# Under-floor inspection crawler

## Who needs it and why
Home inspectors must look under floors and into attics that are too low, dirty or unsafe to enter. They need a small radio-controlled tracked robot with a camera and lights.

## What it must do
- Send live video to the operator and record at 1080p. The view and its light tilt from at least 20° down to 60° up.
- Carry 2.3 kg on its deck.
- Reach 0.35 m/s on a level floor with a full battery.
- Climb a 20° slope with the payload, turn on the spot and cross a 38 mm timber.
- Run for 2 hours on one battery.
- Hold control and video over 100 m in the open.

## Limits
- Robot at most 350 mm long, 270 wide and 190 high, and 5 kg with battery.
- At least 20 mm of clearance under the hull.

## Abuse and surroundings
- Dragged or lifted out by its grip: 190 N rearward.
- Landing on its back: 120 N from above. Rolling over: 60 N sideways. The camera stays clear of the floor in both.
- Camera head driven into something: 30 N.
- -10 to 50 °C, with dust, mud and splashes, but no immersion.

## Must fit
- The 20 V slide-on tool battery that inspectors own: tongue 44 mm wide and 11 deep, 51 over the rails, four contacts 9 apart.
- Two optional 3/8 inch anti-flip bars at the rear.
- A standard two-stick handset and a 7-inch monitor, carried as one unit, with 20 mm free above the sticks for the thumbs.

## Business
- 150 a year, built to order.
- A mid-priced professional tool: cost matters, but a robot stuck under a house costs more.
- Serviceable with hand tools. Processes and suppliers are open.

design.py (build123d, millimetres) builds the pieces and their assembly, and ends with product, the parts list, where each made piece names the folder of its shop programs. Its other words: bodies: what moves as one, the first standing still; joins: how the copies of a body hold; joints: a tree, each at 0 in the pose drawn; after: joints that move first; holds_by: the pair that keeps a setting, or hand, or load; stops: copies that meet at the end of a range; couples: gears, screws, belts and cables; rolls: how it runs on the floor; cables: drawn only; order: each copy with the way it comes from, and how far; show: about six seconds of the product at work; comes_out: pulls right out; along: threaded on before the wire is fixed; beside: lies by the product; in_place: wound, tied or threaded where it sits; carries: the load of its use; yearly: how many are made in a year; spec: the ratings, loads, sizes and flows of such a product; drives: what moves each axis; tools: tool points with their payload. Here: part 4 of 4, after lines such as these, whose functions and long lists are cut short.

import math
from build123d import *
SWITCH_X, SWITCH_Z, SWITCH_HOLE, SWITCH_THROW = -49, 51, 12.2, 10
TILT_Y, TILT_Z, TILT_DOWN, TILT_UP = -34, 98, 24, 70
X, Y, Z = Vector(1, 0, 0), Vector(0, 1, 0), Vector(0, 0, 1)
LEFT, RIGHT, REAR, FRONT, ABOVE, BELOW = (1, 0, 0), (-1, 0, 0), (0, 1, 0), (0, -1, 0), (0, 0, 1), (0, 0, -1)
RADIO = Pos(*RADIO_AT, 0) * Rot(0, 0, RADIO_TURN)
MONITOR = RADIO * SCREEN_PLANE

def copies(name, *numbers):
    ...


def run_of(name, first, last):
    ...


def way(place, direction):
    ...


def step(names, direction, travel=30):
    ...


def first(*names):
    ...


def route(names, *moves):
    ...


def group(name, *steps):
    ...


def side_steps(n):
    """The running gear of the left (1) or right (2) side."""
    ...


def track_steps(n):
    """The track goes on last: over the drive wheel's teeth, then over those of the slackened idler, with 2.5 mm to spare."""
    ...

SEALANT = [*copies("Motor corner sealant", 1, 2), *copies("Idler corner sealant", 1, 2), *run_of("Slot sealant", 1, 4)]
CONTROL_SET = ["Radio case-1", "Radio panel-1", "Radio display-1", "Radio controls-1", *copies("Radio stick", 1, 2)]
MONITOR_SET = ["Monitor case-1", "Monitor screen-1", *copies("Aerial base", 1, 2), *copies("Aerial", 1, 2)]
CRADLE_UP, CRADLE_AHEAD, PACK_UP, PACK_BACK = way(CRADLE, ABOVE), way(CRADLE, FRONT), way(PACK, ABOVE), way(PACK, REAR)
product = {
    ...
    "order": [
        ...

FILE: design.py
        route(copies("Clinch nut", 3, 4), Z * -8, X * -30, Z * 60),
        route(copies("Skid nut", 1, 2), X * -40, Z * 60),
        route(copies("Skid nut", 3, 4), X * 40, Z * 60),
        step(run_of("Clinch standoff", 1, 4), BELOW),
        {"put": SEALANT, "in_place": "poured"},  # gunned in and wiped flush
        step("Handle-1", REAR),
        step(copies("Handle screw", 1, 2), FRONT),
        step("Name plate-1", REAR, 8),
        step(copies("Name plate screw", 1, 2), REAR, 8),
        step(copies("Breather", 1, 2), REAR, 8),
        *side_steps(1),
        *side_steps(2),
        route(["Main switch-1", "Switch lever-1"], Y * -32, X * 6, Z * 60),
        step("Switch plate-1", REAR),
        step("Switch nut-1", REAR),
        group("electronics", first("Electronics plate-1"), step(run_of("Clinch standoff", 5, 12), BELOW), step(["Power board-1", "Receiver-1", "Video transmitter-1", "Diplexer-1"], ABOVE),
              step(["Motor driver-1", "Driver heat sink-1"], ABOVE), step(run_of("Board screw", 1, 8), ABOVE)),
        step("@electronics", ABOVE, 60),
        step(run_of("Board screw", 9, 12), ABOVE, 50),
        group("dock", first("Contact block-1"), step(run_of("Contact blade", 1, 4), PACK_UP), step("Fusible link-1", -Vector(PACK_UP)), {"put": ["Dock sealant-1"], "in_place": "poured"},
              step("Left dock half-1", LEFT), step("Right dock half-1", RIGHT), step(run_of("Insert", 1, 4), BELOW)),
        group("cradle", first("Cradle-1"), step(run_of("Clinch nut", 9, 12), -Vector(CRADLE_UP)), step("Pivot bush-1", LEFT),
              step(["Servo case-1", "Servo output-1"], RIGHT, 40), step(copies("Servo screw", 1, 2), RIGHT),
              route(copies("Servo nut", 1, 2), X * 5, Vector(CRADLE_UP) * -25), step(["Saver hub-1", "Servo horn-1"], RIGHT), step("Horn screw-1", RIGHT),
              step("Camera holder-1", CRADLE_UP), step("Lamp holder-1", CRADLE_UP), step(copies("Holder washer", 1, 2), CRADLE_UP),
              step(copies("Holder screw", 1, 2) + copies("Holder rear screw", 1, 2), CRADLE_UP), step("Camera pad-1", CRADLE_UP),
              *[step([f"Lamp-{n}", f"Lamp lens-{n}"], CRADLE_AHEAD) for n in (1, 2)], step(copies("Lamp nut", 1, 2), -Vector(CRADLE_AHEAD), 4)),
        group("deck", first("Deck-1"), step(run_of("Clinch nut", 5, 8), BELOW), step(["Grommet-1", "Dock grommet-1"], ABOVE),
              step("Tilt base-1", ABOVE), step("Pivot clinch nut-1", RIGHT, 10), step(run_of("Tilt base screw", 1, 4), ABOVE),
              step("@cradle", ABOVE, 50), step("Pivot screw-1", LEFT), step("Pivot nut-1", LEFT), step(copies("Horn arm screw", 1, 2), RIGHT),
              route(["Horn arm nut-1"], X * 2.2, Y * 25), route(["Horn arm nut-2"], X * 2.2, Y * -5, Z * -14, Y * -45),
              step(copies("Cage foot", 1, 2) + copies("Rear mount", 1, 2), ABOVE), step(run_of("Foot screw", 1, 4) + run_of("Rear screw", 1, 4), BELOW), step(copies("Mount screw", 1, 2), ABOVE),
              step("Dock base-1", ABOVE), step("@dock", ABOVE), step(run_of("Dock screw", 1, 4), BELOW),
              step(["Gland-1", "Gland seal-1"], ABOVE), step("Gland nut-1", BELOW), step("Antenna-1", ABOVE, 40), {"put": ["Cable tie-1", "Dock tie-1"], "in_place": "tied"}),
        step("Deck gasket-1", ABOVE, 60),
        step(run_of("Deck shim", 1, 4), ABOVE),
        step("@deck", ABOVE, 60),
        step(run_of("Deck screw", 1, 4), ABOVE),
        *track_steps(1),
        *track_steps(2),
        step(["Camera-1", "Camera lens-1"], CRADLE_UP),
        step("Camera plug-1", -Vector(CRADLE_AHEAD), 10),
        {"put": ["Lead tie-1"], "in_place": "tied"},
        step(copies("Hoop", 1, 2), ABOVE),
        step(copies("Cage screw", 1, 2), FRONT),
        step(["Battery case-1", "Battery cover-1", "Battery latch-1"], PACK_BACK, 100),
        step(CONTROL_SET, ABOVE),
        step("Monitor bracket-1", ABOVE, 60),
        route(copies("Clamp plate", 1, 2), Vector(way(RADIO, FRONT)) * 4, Z * 45),
        step(run_of("Bracket screw", 1, 4), way(RADIO, REAR)),
        step(MONITOR_SET, way(MONITOR, ABOVE)),
        step("Tripod screw-1", way(MONITOR, FRONT)),
    ],
    "show": [
        {"move": {"main switch": 2 * SWITCH_THROW}, "seconds": 0.3},
        {"light": True, "seconds": 0.3},
        {"move": {"tilt": TILT_DOWN}, "seconds": 0.7},
        {"move": {"roll": 400}, "seconds": 1.6},
        {"move": {"tilt": TILT_DOWN + TILT_UP}, "seconds": 1.2},
        {"move": {"tilt": TILT_DOWN}, "seconds": 0.8},
        {"move": {"roll": 0, "tilt": 0}, "seconds": 1.6},
    ],
    "spec": {"grams": 4100, "volts": 18, "watts": 18, "run_hours": 3, "loads": [
        {"on": "Handle-1", "newtons": 190, "way": REAR},  # three times the loaded weight
        {"on": "Hoop-1", "newtons": 120, "way": BELOW},  # landing on its back
        {"on": "Hoop-2", "newtons": 60, "way": LEFT},  # rolling over
        {"on": "Lamp holder-1", "newtons": 30, "way": REAR},  # the lamps run into something
        {"joint": "left drive", "newton_metres": 3.6},
    ]},
}
